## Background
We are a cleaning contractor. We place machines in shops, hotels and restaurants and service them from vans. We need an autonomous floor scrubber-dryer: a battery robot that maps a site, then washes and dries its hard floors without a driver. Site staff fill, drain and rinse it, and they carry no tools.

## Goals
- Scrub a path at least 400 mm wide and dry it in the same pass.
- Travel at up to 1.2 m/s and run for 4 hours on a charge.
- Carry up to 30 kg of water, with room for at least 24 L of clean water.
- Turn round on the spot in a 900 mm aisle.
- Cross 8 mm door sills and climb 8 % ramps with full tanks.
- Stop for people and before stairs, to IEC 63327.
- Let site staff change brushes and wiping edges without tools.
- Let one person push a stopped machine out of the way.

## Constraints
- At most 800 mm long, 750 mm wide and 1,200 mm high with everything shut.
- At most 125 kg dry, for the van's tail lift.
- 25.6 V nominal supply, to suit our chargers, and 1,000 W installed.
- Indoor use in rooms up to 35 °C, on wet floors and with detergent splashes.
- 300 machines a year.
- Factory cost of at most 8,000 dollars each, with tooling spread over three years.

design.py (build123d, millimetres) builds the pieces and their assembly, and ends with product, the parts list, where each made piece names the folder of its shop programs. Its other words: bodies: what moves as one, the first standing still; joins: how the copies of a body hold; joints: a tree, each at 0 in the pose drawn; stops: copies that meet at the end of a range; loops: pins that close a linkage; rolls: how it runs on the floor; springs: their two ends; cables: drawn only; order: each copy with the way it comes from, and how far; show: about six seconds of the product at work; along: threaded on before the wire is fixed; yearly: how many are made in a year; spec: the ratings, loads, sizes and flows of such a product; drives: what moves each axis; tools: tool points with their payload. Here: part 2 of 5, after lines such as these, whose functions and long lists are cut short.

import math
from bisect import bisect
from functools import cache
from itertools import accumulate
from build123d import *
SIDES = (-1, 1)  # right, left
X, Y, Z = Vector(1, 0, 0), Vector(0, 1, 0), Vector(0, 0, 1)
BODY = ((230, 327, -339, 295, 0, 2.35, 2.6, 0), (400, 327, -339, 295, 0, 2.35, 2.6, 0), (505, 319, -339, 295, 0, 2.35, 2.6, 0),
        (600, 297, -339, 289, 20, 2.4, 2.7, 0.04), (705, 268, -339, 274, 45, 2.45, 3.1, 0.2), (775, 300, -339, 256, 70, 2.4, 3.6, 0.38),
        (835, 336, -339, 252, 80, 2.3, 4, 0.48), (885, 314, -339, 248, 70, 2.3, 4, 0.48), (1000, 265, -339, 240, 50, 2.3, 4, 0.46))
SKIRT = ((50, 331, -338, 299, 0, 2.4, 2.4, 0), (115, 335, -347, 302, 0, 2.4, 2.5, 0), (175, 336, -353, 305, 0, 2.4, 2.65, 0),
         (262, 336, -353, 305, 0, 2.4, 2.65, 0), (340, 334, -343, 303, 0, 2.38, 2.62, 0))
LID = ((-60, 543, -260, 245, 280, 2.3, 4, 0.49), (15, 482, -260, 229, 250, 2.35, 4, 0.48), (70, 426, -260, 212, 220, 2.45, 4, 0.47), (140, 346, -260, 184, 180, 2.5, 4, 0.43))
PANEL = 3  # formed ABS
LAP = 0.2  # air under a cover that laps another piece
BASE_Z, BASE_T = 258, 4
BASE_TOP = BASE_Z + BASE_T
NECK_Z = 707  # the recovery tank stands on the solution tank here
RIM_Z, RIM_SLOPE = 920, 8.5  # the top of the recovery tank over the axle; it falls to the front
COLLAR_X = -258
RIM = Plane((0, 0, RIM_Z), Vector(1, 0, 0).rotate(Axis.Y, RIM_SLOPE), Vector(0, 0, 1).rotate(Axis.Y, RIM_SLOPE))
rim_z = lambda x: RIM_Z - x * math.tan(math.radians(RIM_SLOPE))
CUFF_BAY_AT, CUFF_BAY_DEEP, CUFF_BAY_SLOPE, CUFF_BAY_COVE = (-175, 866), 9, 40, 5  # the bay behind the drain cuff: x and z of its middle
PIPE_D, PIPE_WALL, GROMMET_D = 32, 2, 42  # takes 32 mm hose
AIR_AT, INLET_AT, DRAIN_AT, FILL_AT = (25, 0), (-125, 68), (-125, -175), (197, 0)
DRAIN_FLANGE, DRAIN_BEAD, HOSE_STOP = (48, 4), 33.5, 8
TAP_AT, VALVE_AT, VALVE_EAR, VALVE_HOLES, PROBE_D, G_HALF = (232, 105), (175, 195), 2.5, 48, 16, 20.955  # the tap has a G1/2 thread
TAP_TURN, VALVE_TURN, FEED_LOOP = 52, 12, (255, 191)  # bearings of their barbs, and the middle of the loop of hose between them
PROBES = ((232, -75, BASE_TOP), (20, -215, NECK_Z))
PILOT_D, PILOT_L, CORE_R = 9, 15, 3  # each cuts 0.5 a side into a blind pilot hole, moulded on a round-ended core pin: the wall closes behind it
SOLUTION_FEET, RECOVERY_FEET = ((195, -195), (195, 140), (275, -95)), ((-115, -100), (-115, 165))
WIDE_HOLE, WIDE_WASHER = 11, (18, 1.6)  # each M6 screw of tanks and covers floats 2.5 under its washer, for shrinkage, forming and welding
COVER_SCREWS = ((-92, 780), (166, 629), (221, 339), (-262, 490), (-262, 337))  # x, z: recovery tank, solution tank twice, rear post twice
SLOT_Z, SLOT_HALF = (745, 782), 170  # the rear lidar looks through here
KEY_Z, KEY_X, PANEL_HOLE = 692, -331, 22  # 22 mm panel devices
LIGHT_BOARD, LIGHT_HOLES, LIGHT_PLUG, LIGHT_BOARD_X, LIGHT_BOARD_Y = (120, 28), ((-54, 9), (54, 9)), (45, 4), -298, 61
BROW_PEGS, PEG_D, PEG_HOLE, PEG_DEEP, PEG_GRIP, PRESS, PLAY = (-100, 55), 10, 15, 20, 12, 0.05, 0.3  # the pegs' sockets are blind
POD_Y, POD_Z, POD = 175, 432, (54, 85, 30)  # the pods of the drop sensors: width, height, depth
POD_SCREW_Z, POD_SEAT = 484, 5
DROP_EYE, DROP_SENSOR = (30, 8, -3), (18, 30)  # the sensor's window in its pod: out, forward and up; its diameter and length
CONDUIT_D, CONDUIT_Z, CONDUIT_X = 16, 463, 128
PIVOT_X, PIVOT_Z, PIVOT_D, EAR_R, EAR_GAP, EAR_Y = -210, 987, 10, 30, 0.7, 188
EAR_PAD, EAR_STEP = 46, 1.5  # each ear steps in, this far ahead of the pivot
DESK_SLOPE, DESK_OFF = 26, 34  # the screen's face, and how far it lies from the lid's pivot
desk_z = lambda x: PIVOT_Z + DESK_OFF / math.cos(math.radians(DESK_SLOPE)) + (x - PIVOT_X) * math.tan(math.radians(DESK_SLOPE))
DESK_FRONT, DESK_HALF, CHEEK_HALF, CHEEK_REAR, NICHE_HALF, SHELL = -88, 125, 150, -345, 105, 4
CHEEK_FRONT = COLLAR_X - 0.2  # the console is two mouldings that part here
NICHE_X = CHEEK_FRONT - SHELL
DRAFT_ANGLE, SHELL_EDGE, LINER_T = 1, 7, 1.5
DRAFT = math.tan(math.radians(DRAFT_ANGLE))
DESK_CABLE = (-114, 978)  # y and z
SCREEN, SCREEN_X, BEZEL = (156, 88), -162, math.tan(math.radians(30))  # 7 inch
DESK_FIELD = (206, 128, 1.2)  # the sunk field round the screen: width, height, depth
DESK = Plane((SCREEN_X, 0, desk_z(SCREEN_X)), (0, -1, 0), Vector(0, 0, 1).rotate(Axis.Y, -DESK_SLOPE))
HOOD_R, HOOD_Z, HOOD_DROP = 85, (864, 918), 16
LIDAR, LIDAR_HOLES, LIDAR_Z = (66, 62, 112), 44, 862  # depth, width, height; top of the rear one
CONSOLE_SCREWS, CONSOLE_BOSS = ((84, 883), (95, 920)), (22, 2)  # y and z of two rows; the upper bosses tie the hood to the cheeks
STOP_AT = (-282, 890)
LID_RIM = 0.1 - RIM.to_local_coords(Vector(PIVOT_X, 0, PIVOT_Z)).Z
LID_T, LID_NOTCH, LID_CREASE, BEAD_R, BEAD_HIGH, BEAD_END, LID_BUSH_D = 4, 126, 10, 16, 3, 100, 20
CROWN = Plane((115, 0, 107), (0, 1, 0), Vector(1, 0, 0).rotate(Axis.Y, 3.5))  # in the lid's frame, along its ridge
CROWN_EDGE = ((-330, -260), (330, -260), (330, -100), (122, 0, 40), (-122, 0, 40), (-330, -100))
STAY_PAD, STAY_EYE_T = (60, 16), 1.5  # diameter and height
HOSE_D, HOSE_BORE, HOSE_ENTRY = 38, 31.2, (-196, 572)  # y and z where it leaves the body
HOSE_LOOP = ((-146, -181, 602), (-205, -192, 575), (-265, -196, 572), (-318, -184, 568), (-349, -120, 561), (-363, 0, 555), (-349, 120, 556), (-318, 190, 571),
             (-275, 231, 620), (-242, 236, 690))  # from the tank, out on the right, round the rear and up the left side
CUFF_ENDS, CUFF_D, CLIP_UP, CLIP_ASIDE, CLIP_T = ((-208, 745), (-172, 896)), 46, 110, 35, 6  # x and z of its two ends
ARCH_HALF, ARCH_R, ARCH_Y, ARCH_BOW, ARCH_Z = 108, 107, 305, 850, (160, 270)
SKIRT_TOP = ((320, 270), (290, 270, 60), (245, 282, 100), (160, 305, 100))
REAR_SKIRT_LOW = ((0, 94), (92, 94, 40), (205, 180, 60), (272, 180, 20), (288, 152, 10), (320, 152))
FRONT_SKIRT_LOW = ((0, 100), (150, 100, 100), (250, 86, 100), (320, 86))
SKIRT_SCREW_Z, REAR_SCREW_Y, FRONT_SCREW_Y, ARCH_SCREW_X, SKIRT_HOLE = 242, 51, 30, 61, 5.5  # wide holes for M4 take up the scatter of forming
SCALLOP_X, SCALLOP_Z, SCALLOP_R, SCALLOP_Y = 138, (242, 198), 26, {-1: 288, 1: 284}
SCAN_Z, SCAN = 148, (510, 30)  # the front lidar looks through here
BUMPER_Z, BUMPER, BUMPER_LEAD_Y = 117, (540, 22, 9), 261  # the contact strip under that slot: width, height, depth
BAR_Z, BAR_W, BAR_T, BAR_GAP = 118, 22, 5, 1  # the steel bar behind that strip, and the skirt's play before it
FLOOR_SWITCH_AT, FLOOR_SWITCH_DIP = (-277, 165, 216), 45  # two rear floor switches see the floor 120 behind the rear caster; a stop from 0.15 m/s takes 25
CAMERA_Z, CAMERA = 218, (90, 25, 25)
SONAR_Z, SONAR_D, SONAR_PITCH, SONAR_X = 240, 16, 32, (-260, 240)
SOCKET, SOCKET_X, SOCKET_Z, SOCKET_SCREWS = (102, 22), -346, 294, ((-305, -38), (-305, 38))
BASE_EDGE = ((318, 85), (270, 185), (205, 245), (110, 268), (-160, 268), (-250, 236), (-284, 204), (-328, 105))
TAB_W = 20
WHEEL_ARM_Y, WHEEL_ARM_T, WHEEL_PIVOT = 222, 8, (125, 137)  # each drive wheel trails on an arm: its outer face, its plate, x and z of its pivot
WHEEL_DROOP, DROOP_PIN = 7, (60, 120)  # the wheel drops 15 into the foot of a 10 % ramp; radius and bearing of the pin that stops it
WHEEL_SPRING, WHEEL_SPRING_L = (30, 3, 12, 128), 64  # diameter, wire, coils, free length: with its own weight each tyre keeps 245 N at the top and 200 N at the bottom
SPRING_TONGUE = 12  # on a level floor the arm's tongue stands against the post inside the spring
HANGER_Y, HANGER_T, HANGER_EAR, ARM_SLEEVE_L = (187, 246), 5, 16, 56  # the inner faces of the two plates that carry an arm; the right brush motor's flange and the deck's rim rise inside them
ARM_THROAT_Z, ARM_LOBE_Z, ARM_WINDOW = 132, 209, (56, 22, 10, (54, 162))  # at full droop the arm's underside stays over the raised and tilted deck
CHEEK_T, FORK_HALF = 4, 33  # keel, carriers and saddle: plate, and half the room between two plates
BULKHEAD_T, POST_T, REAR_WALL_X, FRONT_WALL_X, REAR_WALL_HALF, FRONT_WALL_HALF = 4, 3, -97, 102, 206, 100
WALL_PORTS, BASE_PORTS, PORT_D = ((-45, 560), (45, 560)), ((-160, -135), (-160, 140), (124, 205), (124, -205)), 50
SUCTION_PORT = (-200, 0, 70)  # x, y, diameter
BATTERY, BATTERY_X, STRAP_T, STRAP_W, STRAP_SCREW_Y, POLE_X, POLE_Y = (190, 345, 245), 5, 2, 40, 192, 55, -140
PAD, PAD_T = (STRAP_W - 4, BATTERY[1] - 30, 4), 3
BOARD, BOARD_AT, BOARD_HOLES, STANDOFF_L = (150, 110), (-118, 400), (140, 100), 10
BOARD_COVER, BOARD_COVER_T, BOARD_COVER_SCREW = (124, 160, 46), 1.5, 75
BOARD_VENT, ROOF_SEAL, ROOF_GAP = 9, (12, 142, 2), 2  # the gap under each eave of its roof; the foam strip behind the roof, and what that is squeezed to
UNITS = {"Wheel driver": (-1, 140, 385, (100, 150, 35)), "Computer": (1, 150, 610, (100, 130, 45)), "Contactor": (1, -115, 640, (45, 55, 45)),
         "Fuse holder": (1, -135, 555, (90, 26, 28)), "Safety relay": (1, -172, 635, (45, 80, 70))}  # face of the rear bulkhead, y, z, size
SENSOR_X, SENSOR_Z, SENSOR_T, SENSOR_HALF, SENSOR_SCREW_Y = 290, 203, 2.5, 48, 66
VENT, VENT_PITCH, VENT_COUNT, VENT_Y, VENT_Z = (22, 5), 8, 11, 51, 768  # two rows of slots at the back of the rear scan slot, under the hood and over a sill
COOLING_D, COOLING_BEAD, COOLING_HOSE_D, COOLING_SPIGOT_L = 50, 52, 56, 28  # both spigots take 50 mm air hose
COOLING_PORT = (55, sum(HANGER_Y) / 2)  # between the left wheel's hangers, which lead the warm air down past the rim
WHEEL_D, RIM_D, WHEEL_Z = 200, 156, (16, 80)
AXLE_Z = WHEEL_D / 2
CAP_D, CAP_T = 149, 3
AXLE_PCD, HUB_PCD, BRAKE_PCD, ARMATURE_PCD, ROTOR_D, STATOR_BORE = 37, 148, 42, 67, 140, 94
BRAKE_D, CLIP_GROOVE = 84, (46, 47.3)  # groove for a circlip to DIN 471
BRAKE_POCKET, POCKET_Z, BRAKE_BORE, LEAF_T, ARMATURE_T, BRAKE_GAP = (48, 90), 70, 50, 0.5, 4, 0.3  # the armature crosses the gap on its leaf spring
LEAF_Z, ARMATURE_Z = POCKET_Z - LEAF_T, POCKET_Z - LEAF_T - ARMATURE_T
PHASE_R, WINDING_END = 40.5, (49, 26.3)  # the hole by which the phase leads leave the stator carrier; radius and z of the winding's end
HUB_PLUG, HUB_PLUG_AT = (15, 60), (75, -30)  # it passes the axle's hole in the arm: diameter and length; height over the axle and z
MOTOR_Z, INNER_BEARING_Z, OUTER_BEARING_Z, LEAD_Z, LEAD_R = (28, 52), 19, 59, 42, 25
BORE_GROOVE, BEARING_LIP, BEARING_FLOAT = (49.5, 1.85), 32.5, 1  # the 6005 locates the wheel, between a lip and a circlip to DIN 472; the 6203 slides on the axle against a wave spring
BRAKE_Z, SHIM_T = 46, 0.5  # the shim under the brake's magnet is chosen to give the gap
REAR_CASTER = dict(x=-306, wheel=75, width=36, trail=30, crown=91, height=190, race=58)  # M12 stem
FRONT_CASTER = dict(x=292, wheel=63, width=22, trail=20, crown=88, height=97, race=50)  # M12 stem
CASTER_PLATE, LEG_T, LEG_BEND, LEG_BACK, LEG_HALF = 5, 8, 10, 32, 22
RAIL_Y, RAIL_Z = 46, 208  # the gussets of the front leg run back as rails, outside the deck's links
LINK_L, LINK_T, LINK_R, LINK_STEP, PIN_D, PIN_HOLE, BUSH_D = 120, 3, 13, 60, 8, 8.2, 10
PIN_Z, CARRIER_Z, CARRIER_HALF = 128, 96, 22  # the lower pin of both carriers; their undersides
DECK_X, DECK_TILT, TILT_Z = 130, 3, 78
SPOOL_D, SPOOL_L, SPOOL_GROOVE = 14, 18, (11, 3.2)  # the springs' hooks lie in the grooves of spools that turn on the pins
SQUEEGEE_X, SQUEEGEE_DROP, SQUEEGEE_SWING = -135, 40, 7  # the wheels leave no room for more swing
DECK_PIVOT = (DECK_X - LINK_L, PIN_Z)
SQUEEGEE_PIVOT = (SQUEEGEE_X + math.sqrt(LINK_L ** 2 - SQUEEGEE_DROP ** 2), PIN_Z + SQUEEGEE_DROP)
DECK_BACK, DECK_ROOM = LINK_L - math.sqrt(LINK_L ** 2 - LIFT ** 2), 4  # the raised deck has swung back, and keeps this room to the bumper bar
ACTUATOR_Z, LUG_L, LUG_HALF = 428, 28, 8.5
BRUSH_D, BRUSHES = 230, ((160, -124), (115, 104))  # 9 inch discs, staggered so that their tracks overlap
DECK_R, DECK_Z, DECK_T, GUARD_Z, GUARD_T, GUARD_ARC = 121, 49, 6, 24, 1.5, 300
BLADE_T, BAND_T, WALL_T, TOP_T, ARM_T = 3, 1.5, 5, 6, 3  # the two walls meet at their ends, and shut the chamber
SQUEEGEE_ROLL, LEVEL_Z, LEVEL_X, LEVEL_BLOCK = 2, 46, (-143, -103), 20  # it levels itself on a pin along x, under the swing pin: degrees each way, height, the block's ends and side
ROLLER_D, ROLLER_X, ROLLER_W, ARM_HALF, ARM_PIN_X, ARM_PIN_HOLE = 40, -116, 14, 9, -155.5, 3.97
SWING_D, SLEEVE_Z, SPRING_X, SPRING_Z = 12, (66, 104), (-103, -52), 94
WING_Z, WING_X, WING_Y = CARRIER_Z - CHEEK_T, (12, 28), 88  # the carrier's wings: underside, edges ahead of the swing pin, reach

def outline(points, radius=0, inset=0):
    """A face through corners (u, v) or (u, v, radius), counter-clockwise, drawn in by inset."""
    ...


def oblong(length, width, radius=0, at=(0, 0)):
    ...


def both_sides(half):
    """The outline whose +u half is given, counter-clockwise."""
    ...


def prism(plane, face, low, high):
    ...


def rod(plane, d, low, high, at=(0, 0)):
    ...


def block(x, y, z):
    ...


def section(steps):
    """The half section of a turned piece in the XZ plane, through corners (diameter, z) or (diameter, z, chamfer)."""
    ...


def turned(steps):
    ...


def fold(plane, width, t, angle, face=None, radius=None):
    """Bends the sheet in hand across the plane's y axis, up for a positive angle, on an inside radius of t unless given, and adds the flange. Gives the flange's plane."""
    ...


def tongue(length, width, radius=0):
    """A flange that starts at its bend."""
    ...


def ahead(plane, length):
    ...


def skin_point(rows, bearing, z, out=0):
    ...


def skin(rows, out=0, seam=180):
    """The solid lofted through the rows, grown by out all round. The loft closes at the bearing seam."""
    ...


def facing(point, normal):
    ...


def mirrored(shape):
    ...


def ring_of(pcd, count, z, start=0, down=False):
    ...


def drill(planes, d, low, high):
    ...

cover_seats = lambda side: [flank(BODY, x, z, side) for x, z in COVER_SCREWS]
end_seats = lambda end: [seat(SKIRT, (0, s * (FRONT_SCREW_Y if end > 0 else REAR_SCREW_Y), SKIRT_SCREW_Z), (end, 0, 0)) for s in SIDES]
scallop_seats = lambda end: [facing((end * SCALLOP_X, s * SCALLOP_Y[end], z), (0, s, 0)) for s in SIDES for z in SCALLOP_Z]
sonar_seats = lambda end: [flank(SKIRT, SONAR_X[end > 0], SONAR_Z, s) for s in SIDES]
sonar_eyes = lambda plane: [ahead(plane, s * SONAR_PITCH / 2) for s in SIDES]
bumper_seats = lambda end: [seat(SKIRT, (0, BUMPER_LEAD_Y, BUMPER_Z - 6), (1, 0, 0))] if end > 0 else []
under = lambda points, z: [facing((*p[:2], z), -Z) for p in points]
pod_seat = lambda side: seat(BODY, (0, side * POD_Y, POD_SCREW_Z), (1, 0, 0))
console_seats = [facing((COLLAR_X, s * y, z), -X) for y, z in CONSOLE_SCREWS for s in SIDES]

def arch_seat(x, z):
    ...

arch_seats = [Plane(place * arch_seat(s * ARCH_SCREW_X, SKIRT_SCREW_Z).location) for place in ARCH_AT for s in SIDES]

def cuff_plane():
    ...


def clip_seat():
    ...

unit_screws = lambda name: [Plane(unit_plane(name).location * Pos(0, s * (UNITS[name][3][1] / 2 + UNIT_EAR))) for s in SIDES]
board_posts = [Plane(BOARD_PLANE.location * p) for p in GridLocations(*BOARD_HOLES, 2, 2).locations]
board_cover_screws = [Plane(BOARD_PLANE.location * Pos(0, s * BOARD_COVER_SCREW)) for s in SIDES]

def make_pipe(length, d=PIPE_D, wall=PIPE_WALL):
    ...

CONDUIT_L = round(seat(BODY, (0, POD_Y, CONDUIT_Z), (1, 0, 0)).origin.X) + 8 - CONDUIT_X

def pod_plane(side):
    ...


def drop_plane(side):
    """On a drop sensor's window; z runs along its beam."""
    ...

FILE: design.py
@cache
def make_right_pod():
    plane, (width, height, depth) = pod_plane(-1), POD
    form = lambda i: [plane.offset(z) * oblong(2 * (out + 25 - i), wide - 2 * i, 10 - i, (-25, 0)) for z, out, wide in ((i, depth, width), (22, depth - 2, width), (height - 6 * i, -3, width - 14))]
    with BuildPart() as piece:
        loft(form(0), ruled=True)
        loft(form(2.5), ruled=True, mode=Mode.SUBTRACT)
        mouth = facing((CONDUIT_X + CONDUIT_L, -POD_Y, CONDUIT_Z), X)
        with BuildPart(mode=Mode.PRIVATE) as room:
            loft(form(1), ruled=True)
        add([boss & room.part for boss in (rod(mouth, CONDUIT_D, 0, 60), rod(pod_seat(-1), 19.5, -3, 40))])
        add(rod(drop_plane(-1), DROP_SENSOR[0] + 5, -DROP_SENSOR[1] - 2, -12))
        add(skin(BODY, 0.15), mode=Mode.SUBTRACT)
        add(rod(mouth, CONDUIT_D - 2 * PIPE_WALL - PLAY, -16, 0))
        drill([pod_seat(-1)], 6.6, -4, 40)
        drill([pod_seat(-1)], 14.5, POD_SEAT, 40)
        add([rod(mouth, 7, -16, 8), Solid.make_cylinder(3.4, 18, facing(mouth.offset(5).origin, -Z))], mode=Mode.SUBTRACT)
        drill([drop_plane(-1)], DROP_SENSOR[0] + PLAY, -DROP_SENSOR[1], 10)
    return piece.part


def make_left_pod():
    return mirrored(make_right_pod())


# ---------------------------------------------------------------- skirts

def skirt_edge(end):
    notch = ((SOCKET[0] / 2 + 1, SKIRT_TOP[-1][1]), (SOCKET[0] / 2 + 1, SOCKET_Z - 12, 9)) if end < 0 else ()
    return outline(both_sides((*(FRONT_SKIRT_LOW if end > 0 else REAR_SKIRT_LOW), *SKIRT_TOP, *notch)))


def skirt_windows(end):
    return (oblong(*SCAN, 10, (0, SCAN_Z)), oblong(CAMERA[0] - 6, CAMERA[1] - 3, 9.5, (0, CAMERA_Z))) if end > 0 else ()


@cache
def skirt_form(end, inset=0):
    with BuildPart() as scallop:
        with BuildSketch(Plane.XZ):
            SlotCenterPoint((0, 0, 0), (60, 0), 2 * (SCALLOP_R + inset))
            split(bisect_by=Plane.XZ, keep=Keep.BOTTOM)
        revolve(axis=Axis.X)
    with BuildPart() as form:
        add(skin(SKIRT, -inset, 90 + 90 * end))
        with Locations([p.offset(SCALLOP_R).origin + X * (end * 60) for p in scallop_seats(end)]):
            add(scallop.part, mode=Mode.SUBTRACT)
    return form.part


def skirt(end):
    with BuildPart() as piece:
        add(skirt_form(end))
        add(skirt_form(end, PANEL), mode=Mode.SUBTRACT)
        add(prism(Plane.YZ, skirt_edge(end), *sorted((end * (ARCH_HALF + 1), end * 400))), mode=Mode.INTERSECT)
        for window in skirt_windows(end):
            add(prism(Plane.YZ, window, 0, 400), mode=Mode.SUBTRACT)
        drill(end_seats(end) + scallop_seats(end) + bumper_seats(end), SKIRT_HOLE, -6, 3)
        drill([eye for p in sonar_seats(end) for eye in sonar_eyes(p)], SONAR_D, -9, 3)
    return piece.part


def make_front_skirt():
    return skirt(1)


def make_rear_skirt():
    return skirt(-1)


def make_arch_panel():
    with BuildPart() as piece:
        with BuildSketch(Plane.XY.offset(ARCH_Z[0])):
            with Locations((0, ARCH_BOW - ARCH_Y)):
                Circle(ARCH_BOW)
                Circle(ARCH_BOW - PANEL, mode=Mode.SUBTRACT)
            with Locations((0, -ARCH_Y)):
                Rectangle(2 * ARCH_HALF, 60, mode=Mode.INTERSECT)
        extrude(amount=ARCH_Z[1] - ARCH_Z[0])
        add(rod(Plane.XZ, 2 * ARCH_R, 0, 400, (0, AXLE_Z)), mode=Mode.SUBTRACT)
        drill(arch_seats[:2], SKIRT_HOLE, -6, 3)
        drill(sonar_eyes(arch_seat(0, SONAR_Z)), SONAR_D, -6, 3)
    return piece.part


# ---------------------------------------------------------------- console and lid

PIVOT = facing((PIVOT_X, 0, PIVOT_Z), Y)
STOP_SEAT = facing((STOP_AT[0], CHEEK_HALF - (CHEEK_FRONT - STOP_AT[0]) * DRAFT, STOP_AT[1]), Y - X * DRAFT)
REAR_LIDAR = Plane((NICHE_X - LIDAR[0] / 2, 0, LIDAR_Z), -X, Z)
lidar_screws = lambda plane, t: [facing(plane.from_local_coords((-LIDAR[0] / 2 - t, s * LIDAR_HOLES / 2, -35)), -plane.x_dir) for s in SIDES]
LIDAR_CABLE = facing((CHEEK_FRONT, 0, LIDAR_Z - 55), X)
DESK_HOLE = facing((CHEEK_FRONT, *DESK_CABLE), -X)
CONSOLE_PARTING = Plane((CHEEK_FRONT, 0, 0), z_dir=-X)


@cache
def console_form(i=0):
    """Two cheeks, and between them the hood of the rear lidar; drawn in by i, and drafted from the front."""
    front, taper = CHEEK_FRONT + 30, lambda x: (CHEEK_FRONT - x) * DRAFT
    plan = lambda half, rear, way, r: [(rear, way * taper(rear) - half, r[0]), (r[2], way * taper(r[2]) - half, r[1]), (r[2], half - way * taper(r[2]), r[1]), (rear, half - way * taper(rear), r[0])]
    side_view = ((CHEEK_REAR - 9, SLOT_Z[1] + taper(CHEEK_REAR - 9)), (front + 9, SLOT_Z[1] + taper(front + 9)), (front + 9, desk_z(front + 9)), (CHEEK_REAR - 9, desk_z(CHEEK_REAR - 9)))
    with BuildPart() as hood:
        loft([Plane((NICHE_X + 6, 0, z)) * Face(Wire.make_ellipse(deep + 6 - i, half - i)) for z, deep, half in ((HOOD_Z[0] - 2, HOOD_R - 9, 52), (HOOD_Z[1], HOOD_R, HOOD_R), (1050, HOOD_R, HOOD_R))], ruled=True)
        split(bisect_by=facing((NICHE_X, 0, HOOD_Z[0] + i), Z + X * DRAFT), keep=Keep.TOP)
        split(bisect_by=DESK.offset(-HOOD_DROP - i), keep=Keep.BOTTOM)
        fillet(hood.faces().sort_by(Axis.Z)[-1].edges(), 9 - i)
    with BuildPart() as form:
        loft([Plane.XY.offset(z) * outline(plan(CHEEK_HALF, CHEEK_REAR, 1, (r, 0, front)), 0, i) for z, r in ((SLOT_Z[1] - 2, 72), (HOOD_Z[0], 24), (1100, 24))], ruled=True)
        add(prism(Plane.XZ, outline(side_view, 0, i), -200, 200), mode=Mode.INTERSECT)
        fillet([e for e in form.faces().sort_by(Axis.Z)[-1].edges() if e.center().X < front - 9], 2 * SHELL_EDGE - i)
        add(prism(Plane.XY, outline(plan(NICHE_HALF, -400, -1, (0, 6, NICHE_X)), 0, -i), 700, 1100), mode=Mode.SUBTRACT)
        add(hood.part)
        if not i:
            add([rod(p.offset(COLLAR_X - NICHE_X), CONSOLE_BOSS[0], -1, CONSOLE_BOSS[1]) for p in console_seats])
        split(bisect_by=CONSOLE_PARTING.offset(-i), keep=Keep.TOP)
    return form.part


def console_moulding():
    with BuildPart() as piece:
        add(console_form())
        add(console_form(SHELL), mode=Mode.SUBTRACT)
        drill(console_seats, 8, -1, 8)
        drill(lidar_screws(REAR_LIDAR, SHELL), 4.5, -SHELL, 1)
        drill([LIDAR_CABLE], 16, -SHELL, 1)
    return piece.part


def make_console_back():
    with BuildPart() as piece:
        add(console_moulding())
        drill([STOP_SEAT], PANEL_HOLE, -SHELL - 1, 1)
    return piece.part


@cache
def desk_form(i=0):
    """Stands on the rim of the tank, drafted from there."""
    plan = ((CHEEK_FRONT - 20, -DESK_HALF), (DESK_FRONT, -DESK_HALF, 16), (DESK_FRONT, DESK_HALF, 16), (CHEEK_FRONT - 20, DESK_HALF))
    with BuildPart() as form:
        extrude(Plane.XY.offset(900) * outline(plan, 0, i + DRAFT * (900 - PIVOT_Z)), 200, taper=DRAFT_ANGLE)
        split(bisect_by=DESK.offset(-i), keep=Keep.BOTTOM)
        fillet([e for e in form.faces().sort_by(Axis.Z)[-1].edges() if e.center().X > CHEEK_FRONT], SHELL_EDGE - i)
        split(bisect_by=facing((CHEEK_FRONT + i, 0, rim_z(CHEEK_FRONT)), X - Z * 0.6 * DRAFT), keep=Keep.TOP)
        split(bisect_by=RIM.offset(LAP - i), keep=Keep.TOP)
        if not i:
            loft([DESK.offset(h) * oblong(*(v + 2 * h for v in DESK_FIELD[:2]), 10 + h) for h in (-DESK_FIELD[2], 1)], mode=Mode.SUBTRACT)
            loft([DESK.offset(h) * oblong(*(v + 2 * (h + SHELL) * BEZEL for v in SCREEN), 3 + (h + SHELL) * BEZEL) for h in (-SHELL, 1)], mode=Mode.SUBTRACT)
    return form.part

def make_desk():
    with BuildPart() as piece:
        add(desk_form())
        add(desk_form(SHELL), mode=Mode.SUBTRACT)
        drill([PIVOT], PIVOT_D + 0.3, -200, 200)
        drill([DESK_HOLE], 12, -6, 1)
    return piece.part


def make_slot_liner():
    """Floor and back of the rear lidar's slot."""
    t, low, width = LINER_T, SLOT_Z[0] - LINER_T, 2 * (SLOT_HALF - 8)
    root = Plane((CHEEK_FRONT - t, 0, low))
    with BuildPart() as piece:
        with BuildSketch(Plane.XY.offset(low)):
            with BuildLine():
                rim = Spline([tuple(skin_point(BODY, bearing, SLOT_Z[0], -PANEL - 2.5))[:2] for bearing in range(120, 241, 5)])
                Line(rim @ 1, rim @ 0)
            make_face()
            add(outline(((KEY_X + PANEL + 1, -width / 2), (root.origin.X, -width / 2), (root.origin.X, width / 2), (KEY_X + PANEL + 1, width / 2))), mode=Mode.INTERSECT)
        extrude(amount=t, dir=Z)
        half = ((0, width / 2), (SLOT_Z[1] - low - 2 * t, CHEEK_HALF - 4, 3), (SLOT_Z[1] - low + 12, NICHE_HALF - 5, 3), (LIDAR_Z - 27 - low - 2 * t, NICHE_HALF - 5, 6))
        fold(root, width, t, 90, outline([*((p[0], -p[1], *p[2:]) for p in half), *reversed(half)]))
        drill(lidar_screws(REAR_LIDAR, SHELL), 4.5, -1, t)
        drill([LIDAR_CABLE], 16, -1, t)
        with BuildSketch(Plane.YZ.offset(CHEEK_FRONT)):
            with Locations([(s * VENT_Y, VENT_Z) for s in SIDES]):
                with GridLocations(VENT_PITCH, 1, VENT_COUNT, 1):
                    SlotOverall(*VENT, rotation=90)
        extrude(amount=t, mode=Mode.SUBTRACT)
    return piece.part


FACET = Plane((0, 0, 0), z_dir=Z.rotate(Axis.Y, -DESK_SLOPE - RIM_SLOPE)).offset(EAR_R)  # the lid slopes back beside the screen
LID_CUT = oblong(2 * LID_NOTCH, 2 * (DESK_HALF + 2), 18)
EAR_EDGE = outline(((-EAR_R - 3, LID_RIM, EAR_R + 3), (600, LID_RIM), (600, 200), (-EAR_R - 3, 200)))


@cache
def bead_path():
    """Under the bead that runs round the lid's crown; its ends sink into the crown."""
    crown, points = prism(CROWN, outline(CROWN_EDGE, 0, BEAD_R - BEAD_HIGH), -500, 500), []
    for bearing in range(-BEAD_END, BEAD_END + 1, 10):
        z = 70
        for _ in range(4):
            x, y, _ = skin_point(LID, bearing, z, -BEAD_R - 6)
            low = max(hit.Z for hit, _ in crown.find_intersection_points(Axis((x, y, 0), Z)))
            z += (low - skin_point(LID, bearing, z, -BEAD_R - 6).Z) * 0.9
        points.append(Vector(x, y, low - 2 * BEAD_HIGH * (bearing / BEAD_END) ** 8))
    return Edge.make_spline(points)


@cache
def lid_form(inset=0):
    """In the lid's frame; its ears wrap round the pivot."""
    back = (-X).rotate(Axis.Y, 3)
    corner = (back + FACET.z_dir) * (EAR_R / (1 + back.dot(FACET.z_dir)))
    side_view = [(p.X, p.Z, *r) for p, *r in ((corner + Y.cross(back) * -90,), (Vector(600, 0, -80),), (corner + Y.cross(FACET.z_dir) * 700,), (corner, EAR_R))]
    with BuildPart() as form:
        add(prism(CROWN, outline(CROWN_EDGE, 0, inset), -500, 500))
        add(prism(Plane.XZ, outline(side_view, 0, inset), -290, 290), mode=Mode.INTERSECT)
        facet = form.faces().filter_by(lambda f: f.geom_type == GeomType.PLANE and f.normal_at().dot(FACET.z_dir) > 0.999)[0]
        fillet([e for e in facet.edges() if e.center().X > 0 and abs(e.center().Y) < 280], 2 * LID_CREASE - inset)
        add(skin(LID, -inset), mode=Mode.INTERSECT)
        wall = form.faces().filter_by(GeomType.BSPLINE).sort_by(SortBy.AREA)[-1]
        fillet([e for e in wall.edges() if e.center().Z > LID[0][0] + 1], LID_CREASE - inset)
        sweep(Plane(bead_path() @ 0, Z.cross(bead_path() % 0), bead_path() % 0) * Face(Wire.make_circle(BEAD_R - inset)), bead_path())
        ears = [prism(facing((EAR_PAD, s * EAR_Y, 0), Y * s - X).offset(-inset), oblong(400, 400), 0, 120) & block((-50, 100), sorted((s * 130, s * 230)), (-70, 130)) for s in SIDES]
        add([ear - skin(LID, -inset - EAR_STEP) for ear in ears], mode=Mode.SUBTRACT)
    return form.part


def make_lid():
    with BuildPart() as piece:
        add(lid_form())
        add(lid_form(LID_T), mode=Mode.SUBTRACT)
        add(prism(Plane.XZ, EAR_EDGE, -300, 300), mode=Mode.INTERSECT)
        add(prism(Plane.XY, LID_CUT, -50, 200), mode=Mode.SUBTRACT)
        drill([Plane.XZ], LID_BUSH_D, -250, 250)
    return piece.part


BUSH_FLANGE = 2 * (EAR_R - LID_T) - 0.2
LID_BUSH = ((PIVOT_D + 0.3, DESK_HALF + EAR_GAP, 0.5), (BUSH_FLANGE, DESK_HALF + EAR_GAP, 0.5), (BUSH_FLANGE, DESK_HALF + 14, 0.5), (LID_BUSH_D - 0.1, DESK_HALF + 14),
            (LID_BUSH_D - 0.1, EAR_Y, 0.5), (PIVOT_D + 0.3, EAR_Y))


def make_lid_bush():
    """Bonded into an ear: its flange in the round end, its neck in the side wall."""
    return turned(LID_BUSH)


def make_stay_pad():
    """Bonded under the lid's crown, over which it spreads the lanyard's pull."""
    with BuildPart() as piece:
        add(rod(Plane.XY, STAY_PAD[0], -STAY_PAD[1], 0))
        Hole(PILOT_D / 2)
    return piece.part


def make_lid_shaft():
    with BuildPart() as piece:
        Cylinder(PIVOT_D / 2, 2 * EAR_Y)
        for s in SIDES:
            add(rod(facing((0, 0, s * EAR_Y), Z * s), 6, -14, 0), mode=Mode.SUBTRACT)
    return piece.part


# ---------------------------------------------------------------- drain hose

def hose_path():
    cuff = cuff_plane()[0]
    points = [Vector(*DRAIN_AT, NECK_Z - HOSE_STOP), Vector(*DRAIN_AT, NECK_Z - 40), *HOSE_LOOP, cuff.offset(-4).origin, cuff.offset(20).origin]
    points = [Vector(p) for p in points]
    run = list(accumulate((b - a).length for a, b in zip(points, points[1:-1])))
    return Wire([Edge.make_line(*points[:2]), Edge.make_spline(points[1:-1], [-Z, cuff.z_dir], parameters=run, scale=False), Edge.make_line(*points[-2:])])


def make_drain_hose():
    path, start = hose_path(), Plane((*DRAIN_AT, NECK_Z - HOSE_STOP))
    with BuildPart() as piece:
        sweep(start * Face(Wire.make_circle(HOSE_D / 2), [Wire.make_circle(HOSE_BORE / 2)]), path)
    return piece.part


CUFF_L = round(cuff_plane()[1]) - 12
DRAIN_CUFF = ((HOSE_D, 0, 0.5), (CUFF_D - 3, 0, 0.5), (CUFF_D - 3, 30), (CUFF_D, 34), (CUFF_D, CUFF_L, 1), (HOSE_D, CUFF_L, 0.5), (HOSE_D, CUFF_L - 14), (PIPE_D, CUFF_L - 14), (PIPE_D, 20), (HOSE_D, 20))


def make_drain_cuff():
    return turned(DRAIN_CUFF)


def make_plug(bore, head):
    with BuildPart() as piece:
        revolve(section(((0, 12), (head, 12, 2), (head, 0), (bore + 2, 0), (bore + 2, -12, 1.5), (bore - 6, -12), (bore - 6, 8), (0, 8))), Axis.Z)
    return piece.part


def make_hose_clip():
    cuff, foot = cuff_plane()[0].offset(CLIP_UP), clip_seat()
    with BuildPart() as piece:
        add(rod(cuff, CUFF_D + 7, -13, 13))
        add(prism(foot, oblong(CLIP_ASIDE + 24, 26, 6, (CLIP_ASIDE / 2 + 2, 0)), 0, CLIP_T))
        add(prism(foot, oblong(24, 18, 3, (CLIP_ASIDE - 2, 0)), 0, CUFF_BAY_DEEP + 16))
        add([rod(cuff, CUFF_D, -30, 30), prism(cuff, oblong(40, CUFF_D - 3, 0, (20, 0)), -30, 30)], mode=Mode.SUBTRACT)
        drill([foot], 6.6, 0, CLIP_T)
    return piece.part


# ---------------------------------------------------------------- chassis

def tab_seats():
    """Where the skirts and arch panels bear on the tabs of the base plate, and how far each tab reaches down."""
    return [*((p.offset(-PANEL - 0.25), 232) for p in end_seats(-1) + end_seats(1) + arch_seats), *((p.offset(-PANEL - 0.1), 188) for end in SIDES for p in scallop_seats(end)[::2])]


SENSOR_SCREWS = under([(SENSOR_X, s * SENSOR_SCREW_Y) for s in SIDES], BASE_Z)
VALVE = Plane((*VALVE_AT, BASE_Z), X.rotate(Axis.Z, VALVE_TURN), Z)
TAP = Plane((*TAP_AT, BASE_Z), X.rotate(Axis.Z, TAP_TURN - 90), Z)
VALVE_SCREWS = [facing(VALVE.from_local_coords((0, s * VALVE_HOLES / 2, 0)), -Z) for s in SIDES]
STRAP_HOLES = [Plane(p) for p in GridLocations(STRAP_W / 2, 2 * STRAP_SCREW_Y, 2, 2).locations]
STRAP_SCREWS = [facing(p.origin + Vector(BATTERY_X, 0, BASE_TOP), Z) for p in STRAP_HOLES]
SOCKET_SEATS = under(SOCKET_SCREWS, BASE_Z)


def make_base_plate():
    with BuildPart() as piece:
        extrude(Pos(0, 0, BASE_Z) * outline([*((x, -y) for x, y in reversed(BASE_EDGE)), *BASE_EDGE], 10), BASE_T)
        for face, down_to in tab_seats():
            outward = Vector(face.z_dir.X, face.z_dir.Y, 0).normalized()
            root = Plane(Vector(face.origin.X, face.origin.Y, BASE_Z) - outward * 2 * BASE_T, outward, Z)
            extrude(root * oblong(45, TAB_W, 0, (-22.5, 0)), BASE_T)
            fold(root, TAB_W, BASE_T, -90, tongue(BASE_Z - BASE_T - down_to, TAB_W, 4))
        drill([*end_seats(-1), *end_seats(1), *arch_seats, *scallop_seats(-1), *scallop_seats(1)], 4, -10, 0)
        top = Plane.XY.offset(BASE_TOP)
        add([prism(top, oblong(49, 40, 10, (x, 0)), -BASE_T, 0) for x in (DECK_X, SQUEEGEE_X)], mode=Mode.SUBTRACT)
        add([rod(top, d, -BASE_T, 0, (x, y)) for x, y, d in (SUCTION_PORT, (*TAP_AT, 44), (*PROBES[0][:2], 30), *((x, y, PORT_D) for x, y in BASE_PORTS))], mode=Mode.SUBTRACT)
        drill(under([COOLING_PORT], BASE_Z), COOLING_D - 2 * PIPE_WALL, -BASE_T, 0)
        drill(under(SOLUTION_FEET, BASE_Z), WIDE_HOLE, -BASE_T, 0)
        drill(under(SPRING_POST_AT, BASE_Z), PIN_HOLE, -BASE_T, 0)
        drill(SOCKET_SEATS, 4.5, -BASE_T, 0)
        drill(STRAP_SCREWS, 4, -BASE_T, 0)
        drill(VALVE_SCREWS + SENSOR_SCREWS, 3, -BASE_T, 0)
    return piece.part


def make_cooling_spigot():
    """Welded over its port in the base plate."""
    return make_pipe(COOLING_SPIGOT_L, COOLING_D)


SPRING_SEAT_Z, EAR_X, EAR_Z = BASE_Z - WHEEL_SPRING_L, *([c + s * HANGER_EAR for s in SIDES] for c in WHEEL_PIVOT)
HANGER_HOLES = [Plane(Vector(WHEEL_PIVOT) + X.rotate(Axis.Z, DROOP_PIN[1]) * r) for r in (0, DROOP_PIN[0])]
SPRING_POST_AT = [(0, s * (WHEEL_ARM_Y - WHEEL_ARM_T / 2)) for s in SIDES]
SPRING_POST = ((0, SPRING_TONGUE), (14, SPRING_TONGUE, 0.5), (14, WHEEL_SPRING_L - 18), (22, WHEEL_SPRING_L - 10), (22, WHEEL_SPRING_L), (8, WHEEL_SPRING_L), (8, WHEEL_SPRING_L + 3, 0.5), (0, WHEEL_SPRING_L + 3))
ARM_SLEEVE_Y = (sum(HANGER_Y) - ARM_SLEEVE_L) / 2
sleeve_steps = lambda low, shoulder, high: ((14, low, 0.3), (24, low, 0.5), (24, shoulder), (21.8, shoulder), (21.8, high, 0.5), (14, high, 0.3))
ARM_SLEEVE = sleeve_steps(0, WHEEL_ARM_Y - WHEEL_ARM_T - ARM_SLEEVE_Y, ARM_SLEEVE_L)


def make_wheel_hanger():
    """Two of them fork round a wheel's arm, and run back as ribs past its spring; y is the height over the floor."""
    with BuildPart() as piece:
        extrude(outline(((EAR_X[0], EAR_Z[0], 4), (EAR_X[1], EAR_Z[0], 4), (EAR_X[1], EAR_Z[1], 20), (FRONT_WALL_X, BASE_Z), (REAR_WALL_X, BASE_Z), (REAR_WALL_X, BASE_Z - 10, 4), (40, 215, 60), (EAR_X[0], 140, 20))), HANGER_T)
        drill(HANGER_HOLES, SWING_D, 0, HANGER_T)
    return piece.part


def make_wheel_arm():
    """The spring stands on its shoulders, round the tongue; the end of the slot stops the droop. y is the height over the floor."""
    (radius, bearing), seat_z, tip = DROOP_PIN, SPRING_SEAT_Z, SPRING_SEAT_Z + SPRING_TONGUE
    with BuildPart() as piece:
        extrude(outline(((-28, AXLE_Z - 30, 26), (28, AXLE_Z - 30, 26), (32, ARM_THROAT_Z, 15), (WHEEL_PIVOT[0], EAR_Z[0], 30), (EAR_X[1], EAR_Z[0], 12), (EAR_X[1], EAR_Z[1], 15), (115, ARM_LOBE_Z, 12), (80, ARM_LOBE_Z, 20), (60, seat_z, 20),
                         (10, seat_z), (7, tip), (-7, tip), (-10, seat_z), (-20, seat_z, 3), (-28, AXLE_Z + 30, 60))), WHEEL_ARM_T)
        with BuildSketch():
            SlotArc(Edge.make_circle(radius, HANGER_HOLES[0], bearing - WHEEL_DROOP + 0.3, bearing + 2), SWING_D + 0.6)
            add(oblong(*ARM_WINDOW))
        extrude(amount=WHEEL_ARM_T, mode=Mode.SUBTRACT)
        drill(HANGER_HOLES[:1], 22, 0, WHEEL_ARM_T)
        drill([Pos(0, AXLE_Z)], 20.3, 0, WHEEL_ARM_T)
        drill([Pos(0, AXLE_Z) * p for p in (*ring_of(AXLE_PCD, 4, 0, 45), PLUG_SCREW)], 6.6, 0, WHEEL_ARM_T)
    return piece.part


def make_arm_sleeve():
    return turned(ARM_SLEEVE)


def make_spring_post():
    """Plug welded into the base plate; z = 0 at the foot of its spring."""
    return turned(SPRING_POST)


def make_wheel_spring():
    return coil(*WHEEL_SPRING[:2], WHEEL_SPRING_L)


def make_bumper_bar():
    """Backs the skirt behind the contact strip. Its middle butts on the caster leg, round the caster's nut, and its tails, hollowed round the raised deck, lie on the outer hangers."""
    rim = lambda end, inset: [tuple(skin_point(SKIRT, bearing, BUMPER_Z, -PANEL - BAR_GAP - inset))[:2] for bearing in range(-end, end + 1, 5)]
    tail, leg = HANGER_Y[1] + HANGER_T, FRONT_CASTER["x"] - LEG_BACK - LEG_BEND
    with BuildPart() as piece:
        with BuildSketch():
            with BuildLine():
                outer, inner = Spline(rim(60, 0)), Spline(rim(55, BAR_W))
                for end, s in enumerate(SIDES):
                    Polyline(outer @ end, (EAR_X[0] + 5, s * (tail + 14)), (EAR_X[0] + 5, s * tail), (EAR_X[1] + 30, s * tail), inner @ end)
            make_face()
        extrude(amount=BAR_T, dir=Z)
        half = ((320, 32), (leg + 25, 32, 20), (leg, LEG_HALF))
        extrude(outline([*((p[0], -p[1], *p[2:]) for p in reversed(half)), *half]), BAR_T)
        drill([Plane((FRONT_CASTER["x"], 0, 0))], 38, 0, BAR_T)
        drill([Plane((BRUSHES[0][0] - DECK_BACK, s * BRUSHES[0][1], 0)) for s in SIDES], 2 * (DECK_R + DECK_ROOM), 0, BAR_T)
    return piece.part


SWITCH_ROOT = Plane((FLOOR_SWITCH_AT[0], 0, FLOOR_SWITCH_AT[2]), -Z, X)
SWITCH_SEAT = Plane(SWITCH_ROOT.location * Pos(0, 0, 2 * POST_T) * Rot(0, -FLOOR_SWITCH_DIP, 0) * Pos(20, 0, -2 * POST_T) * Rot(180, 0, 0))


def make_switch_bracket():
    """Welded under the base plate; its switch looks back and down under the edge of the rear skirt."""
    with BuildPart() as piece:
        extrude(ahead(SWITCH_ROOT, FLOOR_SWITCH_AT[2] - BASE_Z) * tongue(BASE_Z - FLOOR_SWITCH_AT[2], 30), POST_T)
        fold(SWITCH_ROOT, 30, POST_T, FLOOR_SWITCH_DIP, tongue(35, 30, 8))
        drill([SWITCH_SEAT], DROP_SENSOR[0] + PLAY, -POST_T, 0)
    return piece.part


def make_keel_plate():
    pivots = [(x, z + up) for x, z in (DECK_PIVOT, SQUEEGEE_PIVOT) for up in (0, LINK_STEP)]
    with BuildPart() as piece:
        extrude(outline(((-4, 111, 10), (25, 111, 12), (25, 200, 40), (50, BASE_Z), (-60, BASE_Z), (-38, 200, 40), (-38, 152, 12))), CHEEK_T)
        drill([Plane((*p, 0)) for p in pivots], PIN_HOLE, 0, CHEEK_T)
    return piece.part


def make_rear_bulkhead():
    t, top = BULKHEAD_T, NECK_Z - 2 * BULKHEAD_T
    face = Plane.YZ.offset(REAR_WALL_X)
    with BuildPart() as piece:
        extrude(face * outline(((-REAR_WALL_HALF, BASE_TOP), (REAR_WALL_HALF, BASE_TOP), (REAR_WALL_HALF, top - 12), (REAR_WALL_HALF - 10, top - 6), (10 - REAR_WALL_HALF, top - 6), (-REAR_WALL_HALF, top - 12))), t)
        for s in SIDES:
            fold(Plane((REAR_WALL_X, s * REAR_WALL_HALF, (BASE_TOP + top - 12) / 2), Y * s, X), top - 12 - BASE_TOP, t, -90, tongue(20, top - 12 - BASE_TOP))
        for _, y in RECOVERY_FEET:
            extrude(face * oblong(50, 8, 0, (y, top - 4)), t)
            fold(Plane((REAR_WALL_X, y, top), Z, X), 50, t, -90, tongue(28, 50, 8))
        drill(under(RECOVERY_FEET, NECK_Z), WIDE_HOLE, 0, t)
        drill([facing((REAR_WALL_X, y, z), X) for y, z in WALL_PORTS], PORT_D, 0, t)
        drill([p for name in UNITS for p in unit_screws(name)] + board_cover_screws, 4, -t, 0)
        drill(board_posts, 4.2, -t, 0)
    return piece.part


def make_front_bulkhead():
    t, height = POST_T, 180
    with BuildPart() as piece:
        extrude(Plane.YZ.offset(FRONT_WALL_X) * oblong(2 * FRONT_WALL_HALF, height, 0, (0, BASE_TOP + height / 2)), t)
        for s in SIDES:
            fold(Plane((FRONT_WALL_X, s * FRONT_WALL_HALF, BASE_TOP + height / 2), Y * s, X), height, t, 90, tongue(24, height))
        add(prism(Plane.YZ.offset(FRONT_WALL_X), oblong(36, 70, 8, (38, ACTUATOR_Z - 110)), 0, t), mode=Mode.SUBTRACT)  # the actuator's motor swings in here
    return piece.part


def make_actuator_lug():
    with BuildPart() as piece:
        extrude(outline(((-LUG_L, -12), (12, -12, 11), (12, 12, 11), (-LUG_L, 12))), CHEEK_T)
        drill([Plane.XY], PIN_HOLE, 0, CHEEK_T)
    return piece.part


POST_NUTS, CLINCH_D = [facing((0, z - BASE_TOP, -POST_T), -Z) for _, z in COVER_SCREWS[3:]], 8.7  # self-clinching nuts M6, inside the channel


def make_cover_post():
    """A channel whose back carries the rear screws of a side cover; z = 0 on that back."""
    t, half, height = POST_T, 8, COVER_SCREWS[3][1] + 14 - BASE_TOP
    with BuildPart() as piece:
        extrude(Pos(0, 0, -t) * oblong(2 * half + 6, height, 0, (0, height / 2)), t)
        for s in SIDES:
            fold(Plane((s * (half + 3), height / 2, -t), X * s, Z), height, t, -90, tongue(14, height))
        drill(POST_NUTS, CLINCH_D, -t, 0)
    return piece.part


def post_at(side):
    face = cover_seats(side)[4].offset(-PANEL - 0.4)
    outward = Vector(face.z_dir.X, face.z_dir.Y, 0)
    return Plane((face.origin.X, face.origin.Y, BASE_TOP), Z.cross(outward), outward).location


def make_caster_post():
    t, low = POST_T, REAR_CASTER["height"] + CASTER_PLATE
    with BuildPart() as piece:
        extrude(Plane.YZ.offset(REAR_CASTER["x"] + 30) * oblong(54, BASE_Z - low, 0, (0, (BASE_Z + low) / 2)), t)
        for s in SIDES:
            fold(Plane((REAR_CASTER["x"] + 30, s * 27, (BASE_Z + low) / 2), Y * s, X), BASE_Z - low, t, -90, tongue(42, BASE_Z - low))
    return piece.part


def make_caster_foot():
    with BuildPart() as piece:
        extrude(oblong(64, 70, 8, (7, 0)), CASTER_PLATE)
        drill([Plane.XY], 12.5, 0, CASTER_PLATE)
    return piece.part


def make_caster_leg():
    """About the front caster's stem; it widens up to the rails."""
    rail, top = (z - FRONT_CASTER["height"] - LEG_T - LEG_BEND for z in (RAIL_Z, BASE_Z))
    half = ((0, LEG_HALF), (24, LEG_HALF, 20), (rail, RAIL_Y), (top, RAIL_Y))
    with BuildPart() as piece:
        extrude(outline(((-LEG_BACK, -LEG_HALF), (24, -LEG_HALF, 8), (24, LEG_HALF, 8), (-LEG_BACK, LEG_HALF))), LEG_T)
        fold(Plane((-LEG_BACK, 0, 0), -X, Z), 2 * LEG_HALF, LEG_T, 90, outline([*((p[0], -p[1], *p[2:]) for p in half), *reversed(half)]), LEG_BEND)
        drill([Plane.XY], 12.5, 0, LEG_T)
    return piece.part


def make_caster_gusset():
    """One on each edge of the leg carries the knock of a sill back under both bulkheads; y is the height over the floor. A link pin goes in through its hole."""
    front, rear = FRONT_CASTER["x"] - LEG_BACK - LEG_BEND, REAR_WALL_X - 4
    with BuildPart() as piece:
        extrude(outline(((rear, BASE_Z - 16, 4), (rear + 50, RAIL_Z, 20), (front, RAIL_Z), (front, BASE_Z), (rear, BASE_Z))), CHEEK_T)
        drill([Plane((SQUEEGEE_PIVOT[0], SQUEEGEE_PIVOT[1] + LINK_STEP, 0))], 16, 0, CHEEK_T)
    return piece.part


def hat(width, half, height, t, foot):
    """Adds a hat section along y to the piece in hand: its feet stand on z = 0, its room is 2 x half wide and height high."""
    extrude(Pos(0, 0, height) * oblong(width, 2 * (half - t)), t)
    for s in SIDES:
        leg = fold(Plane((0, s * (half - t), height), Y * s, Z), width, t, -90, tongue(height - 3 * t, width))
        fold(ahead(leg, height - 3 * t), width, t, 90, tongue(foot, width, 4))


def make_battery_strap():
    with BuildPart() as piece:
        hat(STRAP_W, BATTERY[1] / 2 + 2, BATTERY[2] + 2, STRAP_T, 24)
        drill(STRAP_HOLES, 4.5, 0, STRAP_T)
    return piece.part


def make_battery_pad():
    with BuildPart() as piece:
        extrude(oblong(*PAD), PAD_T)
    return piece.part


def make_board_cover():
    """Its roof sheds what drips from above; air and cables come in from below. x is up."""
    (width, length, depth), t, (lip, eaves, _) = BOARD_COVER, BOARD_COVER_T, ROOF_SEAL
    with BuildPart() as piece:
        hat(length, width / 2, depth, t, 17)
        extrude(Pos(length / 2, 0, depth) * tongue(BOARD_VENT, width - 2 * t), t)
        roof = fold(Plane((length / 2 + BOARD_VENT, 0, depth)), width - 2 * t, t, -90, tongue(depth - ROOF_GAP - 3 * t, eaves))
        fold(ahead(roof, depth - ROOF_GAP - 3 * t), eaves, t, 90, tongue(lip, eaves, 2))
        drill([Plane((0, s * BOARD_COVER_SCREW, 0)) for s in SIDES], 4.5, 0, t)
    return piece.part


def make_roof_seal():
    with BuildPart() as piece:
        extrude(oblong(*ROOF_SEAL), PAD_T)
    return piece.part


SENSOR_FRAME = Plane((SENSOR_X, 0, BASE_Z), X, -Z)
FRONT_LIDAR = Plane((SENSOR_X + 2, 0, SENSOR_Z), X, Z)
CAMERA_AT = (SENSOR_X + 18, 0, SENSOR_Z + SENSOR_T)
FRONT_LIDAR_SCREWS = [facing((SENSOR_X - 18, s * LIDAR_HOLES / 2, SENSOR_Z + SENSOR_T), Z) for s in SIDES]
CAMERA_SCREWS = under([(CAMERA_AT[0], s * 37) for s in SIDES], SENSOR_Z)


def make_sensor_bracket():
    """Hangs under the base plate; z is down."""
    height = BASE_Z - SENSOR_Z - SENSOR_T
    with BuildPart() as piece:
        hat(56, SENSOR_HALF + 2, height, SENSOR_T, 20)
        for places, d in ((SENSOR_SCREWS, 3.4), (FRONT_LIDAR_SCREWS + CAMERA_SCREWS, 4.5)):
            drill([Plane(SENSOR_FRAME.location.inverse() * p.location) for p in places], d, -3, 3)
    return piece.part


def make_main_board():
    with BuildPart() as piece:
        extrude(oblong(*BOARD), 1.6)
        with GridLocations(*BOARD_HOLES, 2, 2):
            Hole(1.6)
    return piece.part


def make_light_board():
    with BuildPart() as piece:
        extrude(oblong(*LIGHT_BOARD), 1.6)
        with Locations(LIGHT_HOLES):
            Hole(1.6)
    return piece.part


# ---------------------------------------------------------------- hub drives; z runs outward from the arm

SEAT_FIT = 0.02  # N7: the outer rings turn under the load
SLIDE_FIT = 0.02  # f6: the outer bearing's inner ring stands still under the load, and goes on by hand

AXLE = ((11, -5, 0.5), (20, -5, 0.5), (20, 0), (50, 0, 0.5), (50, 8, 0.5), (30, 8), (30, INNER_BEARING_Z, 1), (25, INNER_BEARING_Z), (25, 30.5, 0.5), (22.05, 30.5), (22.05, CLIP_GROOVE[0]),
        (21, CLIP_GROOVE[0]), (21, CLIP_GROOVE[1]), (22.05, CLIP_GROOVE[1]), (22.05, 49), (21.9, 51), (21.9, OUTER_BEARING_Z - BEARING_FLOAT, 0.3),
        (17 - SLIDE_FIT, OUTER_BEARING_Z - BEARING_FLOAT), (17 - SLIDE_FIT, 70, 0.5), (0, 70), (0, 50), (11, 46.7))
HUB_COVER = ((47 - SEAT_FIT, 9, 0.5), (58, 9, 0.5), (58, 14), (RIM_D - 0.4, 14, 0.5), (RIM_D - 0.4, 20), (ROTOR_D - 0.06, 20), (ROTOR_D - 0.06, 23, 0.5), (64, 23), (64, BEARING_LIP - 6), (58, BEARING_LIP - 6),
             (58, BEARING_LIP, 0.5), (42, BEARING_LIP), (42, 31), (47 - SEAT_FIT, 31), (47 - SEAT_FIT, INNER_BEARING_Z), (BORE_GROOVE[0], INNER_BEARING_Z),
             (BORE_GROOVE[0], INNER_BEARING_Z - BORE_GROOVE[1]), (47 - SEAT_FIT, INNER_BEARING_Z - BORE_GROOVE[1]))
STATOR_CARRIER = ((22, 31, 0.5), (31, 31, 0.3), (31, 38), (STATOR_BORE, 38, 0.5), (STATOR_BORE, MOTOR_Z[1]), (100, MOTOR_Z[1]), (100, 54, 0.3), (BRAKE_D + 2, 54, 0.5), (BRAKE_D + 2, BRAKE_Z), (22, BRAKE_Z))
DRUM = ((ROTOR_D, 20, 0.5), (RIM_D, 20, 0.5), (RIM_D, WHEEL_Z[1], 0.5), (CAP_D + 0.5, WHEEL_Z[1]), (CAP_D + 0.5, 77), (5, 77), (5, 72), (34, 72), (34, 71), (40 - SEAT_FIT, 71),
        (40 - SEAT_FIT, OUTER_BEARING_Z, 0.5), (134, OUTER_BEARING_Z), (134, MOTOR_Z[1]), (ROTOR_D, MOTOR_Z[1]))
LEAD_HOLES = [facing((0, 0, LEAD_Z), Y.rotate(Axis.Z, 120 * k)) for k in range(3)]  # motor, brake, encoder
HUB_LEADS = ((2.2, "orange"), (2.2, "orange"), (2.2, "orange"), (2.5, "black"), (2.5, "grey"))  # three phases, brake, encoder
LEAD_PLACES = [p.position for p in PolarLocations(3, len(HUB_LEADS), 198).locations]
AXLE_SCREWS, HUB_SCREWS = ring_of(AXLE_PCD, 4, -WHEEL_ARM_T, 45, True), ring_of(HUB_PCD, 6, 14, 0, True)
BRAKE_SCREWS, ARMATURE_SCREWS, LEAF_RIVETS = ring_of(BRAKE_PCD, 3, 50, 30), ring_of(ARMATURE_PCD, 3, LEAF_Z, 0, True), ring_of(ARMATURE_PCD, 3, POCKET_Z, 60, True)
PLUG_SCREW = Pos(0, HUB_PLUG_AT[0], 0)


def make_axle():
    """The seat of the stator carrier is knurled; the circlip behind it keeps the wheel on."""
    with BuildPart() as piece:
        revolve(section(AXLE), Axis.Z)
        drill(ring_of(AXLE_PCD, 4, 0, 45), 6, 0, 8)
        drill(LEAD_HOLES, 6, 3, 12)
    return piece.part


def make_hub_cover():
    """Set on the drum with flange sealant."""
    with BuildPart() as piece:
        revolve(section(HUB_COVER), Axis.Z)
        drill(HUB_SCREWS, 4.5, -7, 0)
    return piece.part


def make_stator_carrier():
    """The leads are potted in its three holes with silicone."""
    with BuildPart() as piece:
        revolve(section(STATOR_CARRIER), Axis.Z)
        drill(BRAKE_SCREWS, 3.4, -13, 0)
        drill(LEAD_HOLES, 6, 9, STATOR_BORE / 2 + 1)
        drill(ring_of(2 * LEAD_R, 3, LEAD_Z, 90), 16, -4, 4)
        add(Pos(0, PHASE_R, LEAD_Z) * Solid.revolve(section(((0, -4), (9, -4), (9, 0.5), (0, 3.2))), 360, Axis.Z), mode=Mode.SUBTRACT)
    return piece.part


def make_brake_shim():
    """Chosen from 0.3 to 0.8, once the magnet is gauged from the cover's flange and the armature from the drum's mouth."""
    with BuildPart() as piece:
        add(make_ring(34, BRAKE_D, 0, SHIM_T))
        drill(ring_of(BRAKE_PCD, 3, 0, 30), 3.4, 0, SHIM_T)
        drill(ring_of(2 * LEAD_R + 6, 3, 0, 90), 12, 0, SHIM_T)
    return piece.part


def make_drum():
    """Through the holes behind the rivets a dial gauge reads the armature's stroke in the closed hub; the cap is set on sealant over them."""
    with BuildPart() as piece:
        revolve(section(DRUM), Axis.Z)
        drill(HUB_SCREWS, 4, -19, -6)
        add(make_ring(*BRAKE_POCKET, OUTER_BEARING_Z, POCKET_Z), mode=Mode.SUBTRACT)
        drill(ARMATURE_SCREWS, 3, -8, 0)
        drill(LEAF_RIVETS, 6, -8, 0)
    return piece.part


def make_tyre():
    with BuildPart() as piece:
        revolve(Plane.XZ * outline(((RIM_D / 2, WHEEL_Z[0]), (WHEEL_D / 2, WHEEL_Z[0], 10), (WHEEL_D / 2, WHEEL_Z[1], 10), (RIM_D / 2, WHEEL_Z[1]))), Axis.Z)
    return piece.part


def make_wheel_cap():
    with BuildPart() as piece:
        with BuildSketch():
            Circle(CAP_D / 2)
            Circle(2.75, mode=Mode.SUBTRACT)
        extrude(amount=CAP_T)
    return piece.part


# ---------------------------------------------------------------- links, pins and carriers

END_PLAY = 0.8  # takes up welding and coat
LEVEL_FORK = LEVEL_X[1] - LEVEL_X[0] + 2 + END_PLAY
PIN_GRIP, EYE_GRIP, ROLLER_GRIP, LEVEL_GRIP, HANGER_GRIP = (
    grip + END_PLAY for grip in (2 * (FORK_HALF + CHEEK_T), 2 * (LUG_HALF + CHEEK_T), ROLLER_W + ARM_T, LEVEL_FORK + 2 * ARM_T, HANGER_Y[1] - HANGER_Y[0] + 2 * HANGER_T))
LINK_HALF = FORK_HALF - 1.6
pin_steps = lambda grip: ((0, 2.5), (12, 2.5), (12, 0), (PIN_D - 0.05, 0), (PIN_D - 0.05, -grip - 0.2), (6, -grip - 0.2), (6, -grip - 1), (PIN_D - 0.05, -grip - 1), (PIN_D - 0.05, -grip - 4, 1), (0, -grip - 4))
LINK_PIN, EYE_PIN, ROLLER_PIN, LEVEL_PIN = map(pin_steps, (PIN_GRIP, EYE_GRIP, ROLLER_GRIP, LEVEL_GRIP))
HANGER_GROOVE = (-HANGER_GRIP - 1.5, -HANGER_GRIP - 0.2)
HANGER_PIN = ((0, 3), (18, 3), (18, 0), (SWING_D - 0.05, 0), (SWING_D - 0.05, HANGER_GROOVE[1]), (9, HANGER_GROOVE[1]), (9, HANGER_GROOVE[0]), (SWING_D - 0.05, HANGER_GROOVE[0]),
              (SWING_D - 0.05, -HANGER_GRIP - 5, 1), (0, -HANGER_GRIP - 5))
LEVEL_TOP, LEVEL_SPIGOT = LEVEL_Z + LEVEL_BLOCK / 2, 3
SWING_PIN = ((0, LEVEL_TOP - LEVEL_SPIGOT), (PIN_D, LEVEL_TOP - LEVEL_SPIGOT, 0.5), (PIN_D, LEVEL_TOP), (16, LEVEL_TOP), (16, SLEEVE_Z[0] - 1), (SWING_D - 0.05, SLEEVE_Z[0] - 1), (SWING_D - 0.05, 105.2),
             (9, 105.2), (9, 106.5), (SWING_D - 0.05, 106.5), (SWING_D - 0.05, 109, 0.5), (0, 109))
SWING_SLEEVE = sleeve_steps(SLEEVE_Z[0], WING_Z, SLEEVE_Z[1])
ROLLER = ((PIN_D + 0.1, 0, 0.5), (ROLLER_D, 0, 1.5), (ROLLER_D, ROLLER_W, 1.5), (PIN_D + 0.1, ROLLER_W, 0.5))
SPOOL = ((PIN_HOLE, -SPOOL_L / 2, 0.5), (SPOOL_D, -SPOOL_L / 2), (SPOOL_D, -SPOOL_GROOVE[1] / 2), (SPOOL_GROOVE[0], -SPOOL_GROOVE[1] / 2),
         (SPOOL_GROOVE[0], SPOOL_GROOVE[1] / 2), (SPOOL_D, SPOOL_GROOVE[1] / 2), (SPOOL_D, SPOOL_L / 2), (PIN_HOLE, SPOOL_L / 2, 0.5))


def make_link_pin():
    return turned(LINK_PIN)


def make_eye_pin():
    return turned(EYE_PIN)


def make_roller_pin():
    return turned(ROLLER_PIN)


def make_level_pin():
    return turned(LEVEL_PIN)


def make_hanger_pin():
    return turned(HANGER_PIN)


def make_swing_pin():
    return turned(SWING_PIN)


def make_swing_sleeve():
    return turned(SWING_SLEEVE)


def make_roller():
    return turned(ROLLER)


def make_spring_spool():
    return turned(SPOOL)


def make_link():
    """A channel along x, with its pins along y at x = 0 and LINK_L."""
    t, web, middle = LINK_T, 42, 42
    with BuildPart() as piece:
        extrude(Pos(middle, 0, LINK_R + 2 + t) * oblong(web, 2 * (LINK_HALF - 2 * t)), t)
        for s in SIDES:
            cheek = fold(Plane((middle, s * (LINK_HALF - 2 * t), LINK_R + 2 + t), Y * s, Z), web, t, -90, tongue(4, web))
            extrude(cheek * oblong(2 * LINK_R, LINK_L + 2 * LINK_R, LINK_R - 0.5, (LINK_R + 2, s * (middle - LINK_L / 2))), t, cheek.z_dir)
        drill([facing((x, 0, 0), Y) for x in (0, LINK_L)], BUSH_D, -FORK_HALF, FORK_HALF)
    return piece.part


def make_carrier_cheek():
    """Takes the pins of two links, at x = 0; y is the height over the floor."""
    with BuildPart() as piece:
        extrude(outline(((-CARRIER_HALF, CARRIER_Z), (CARRIER_HALF, CARRIER_Z), (CARRIER_HALF, PIN_Z + LINK_STEP + 14, 16), (-CARRIER_HALF, PIN_Z + LINK_STEP + 14, 16))), CHEEK_T)
        drill([Plane((0, PIN_Z + up, 0)) for up in (0, LINK_STEP)], PIN_HOLE, 0, CHEEK_T)
    return piece.part
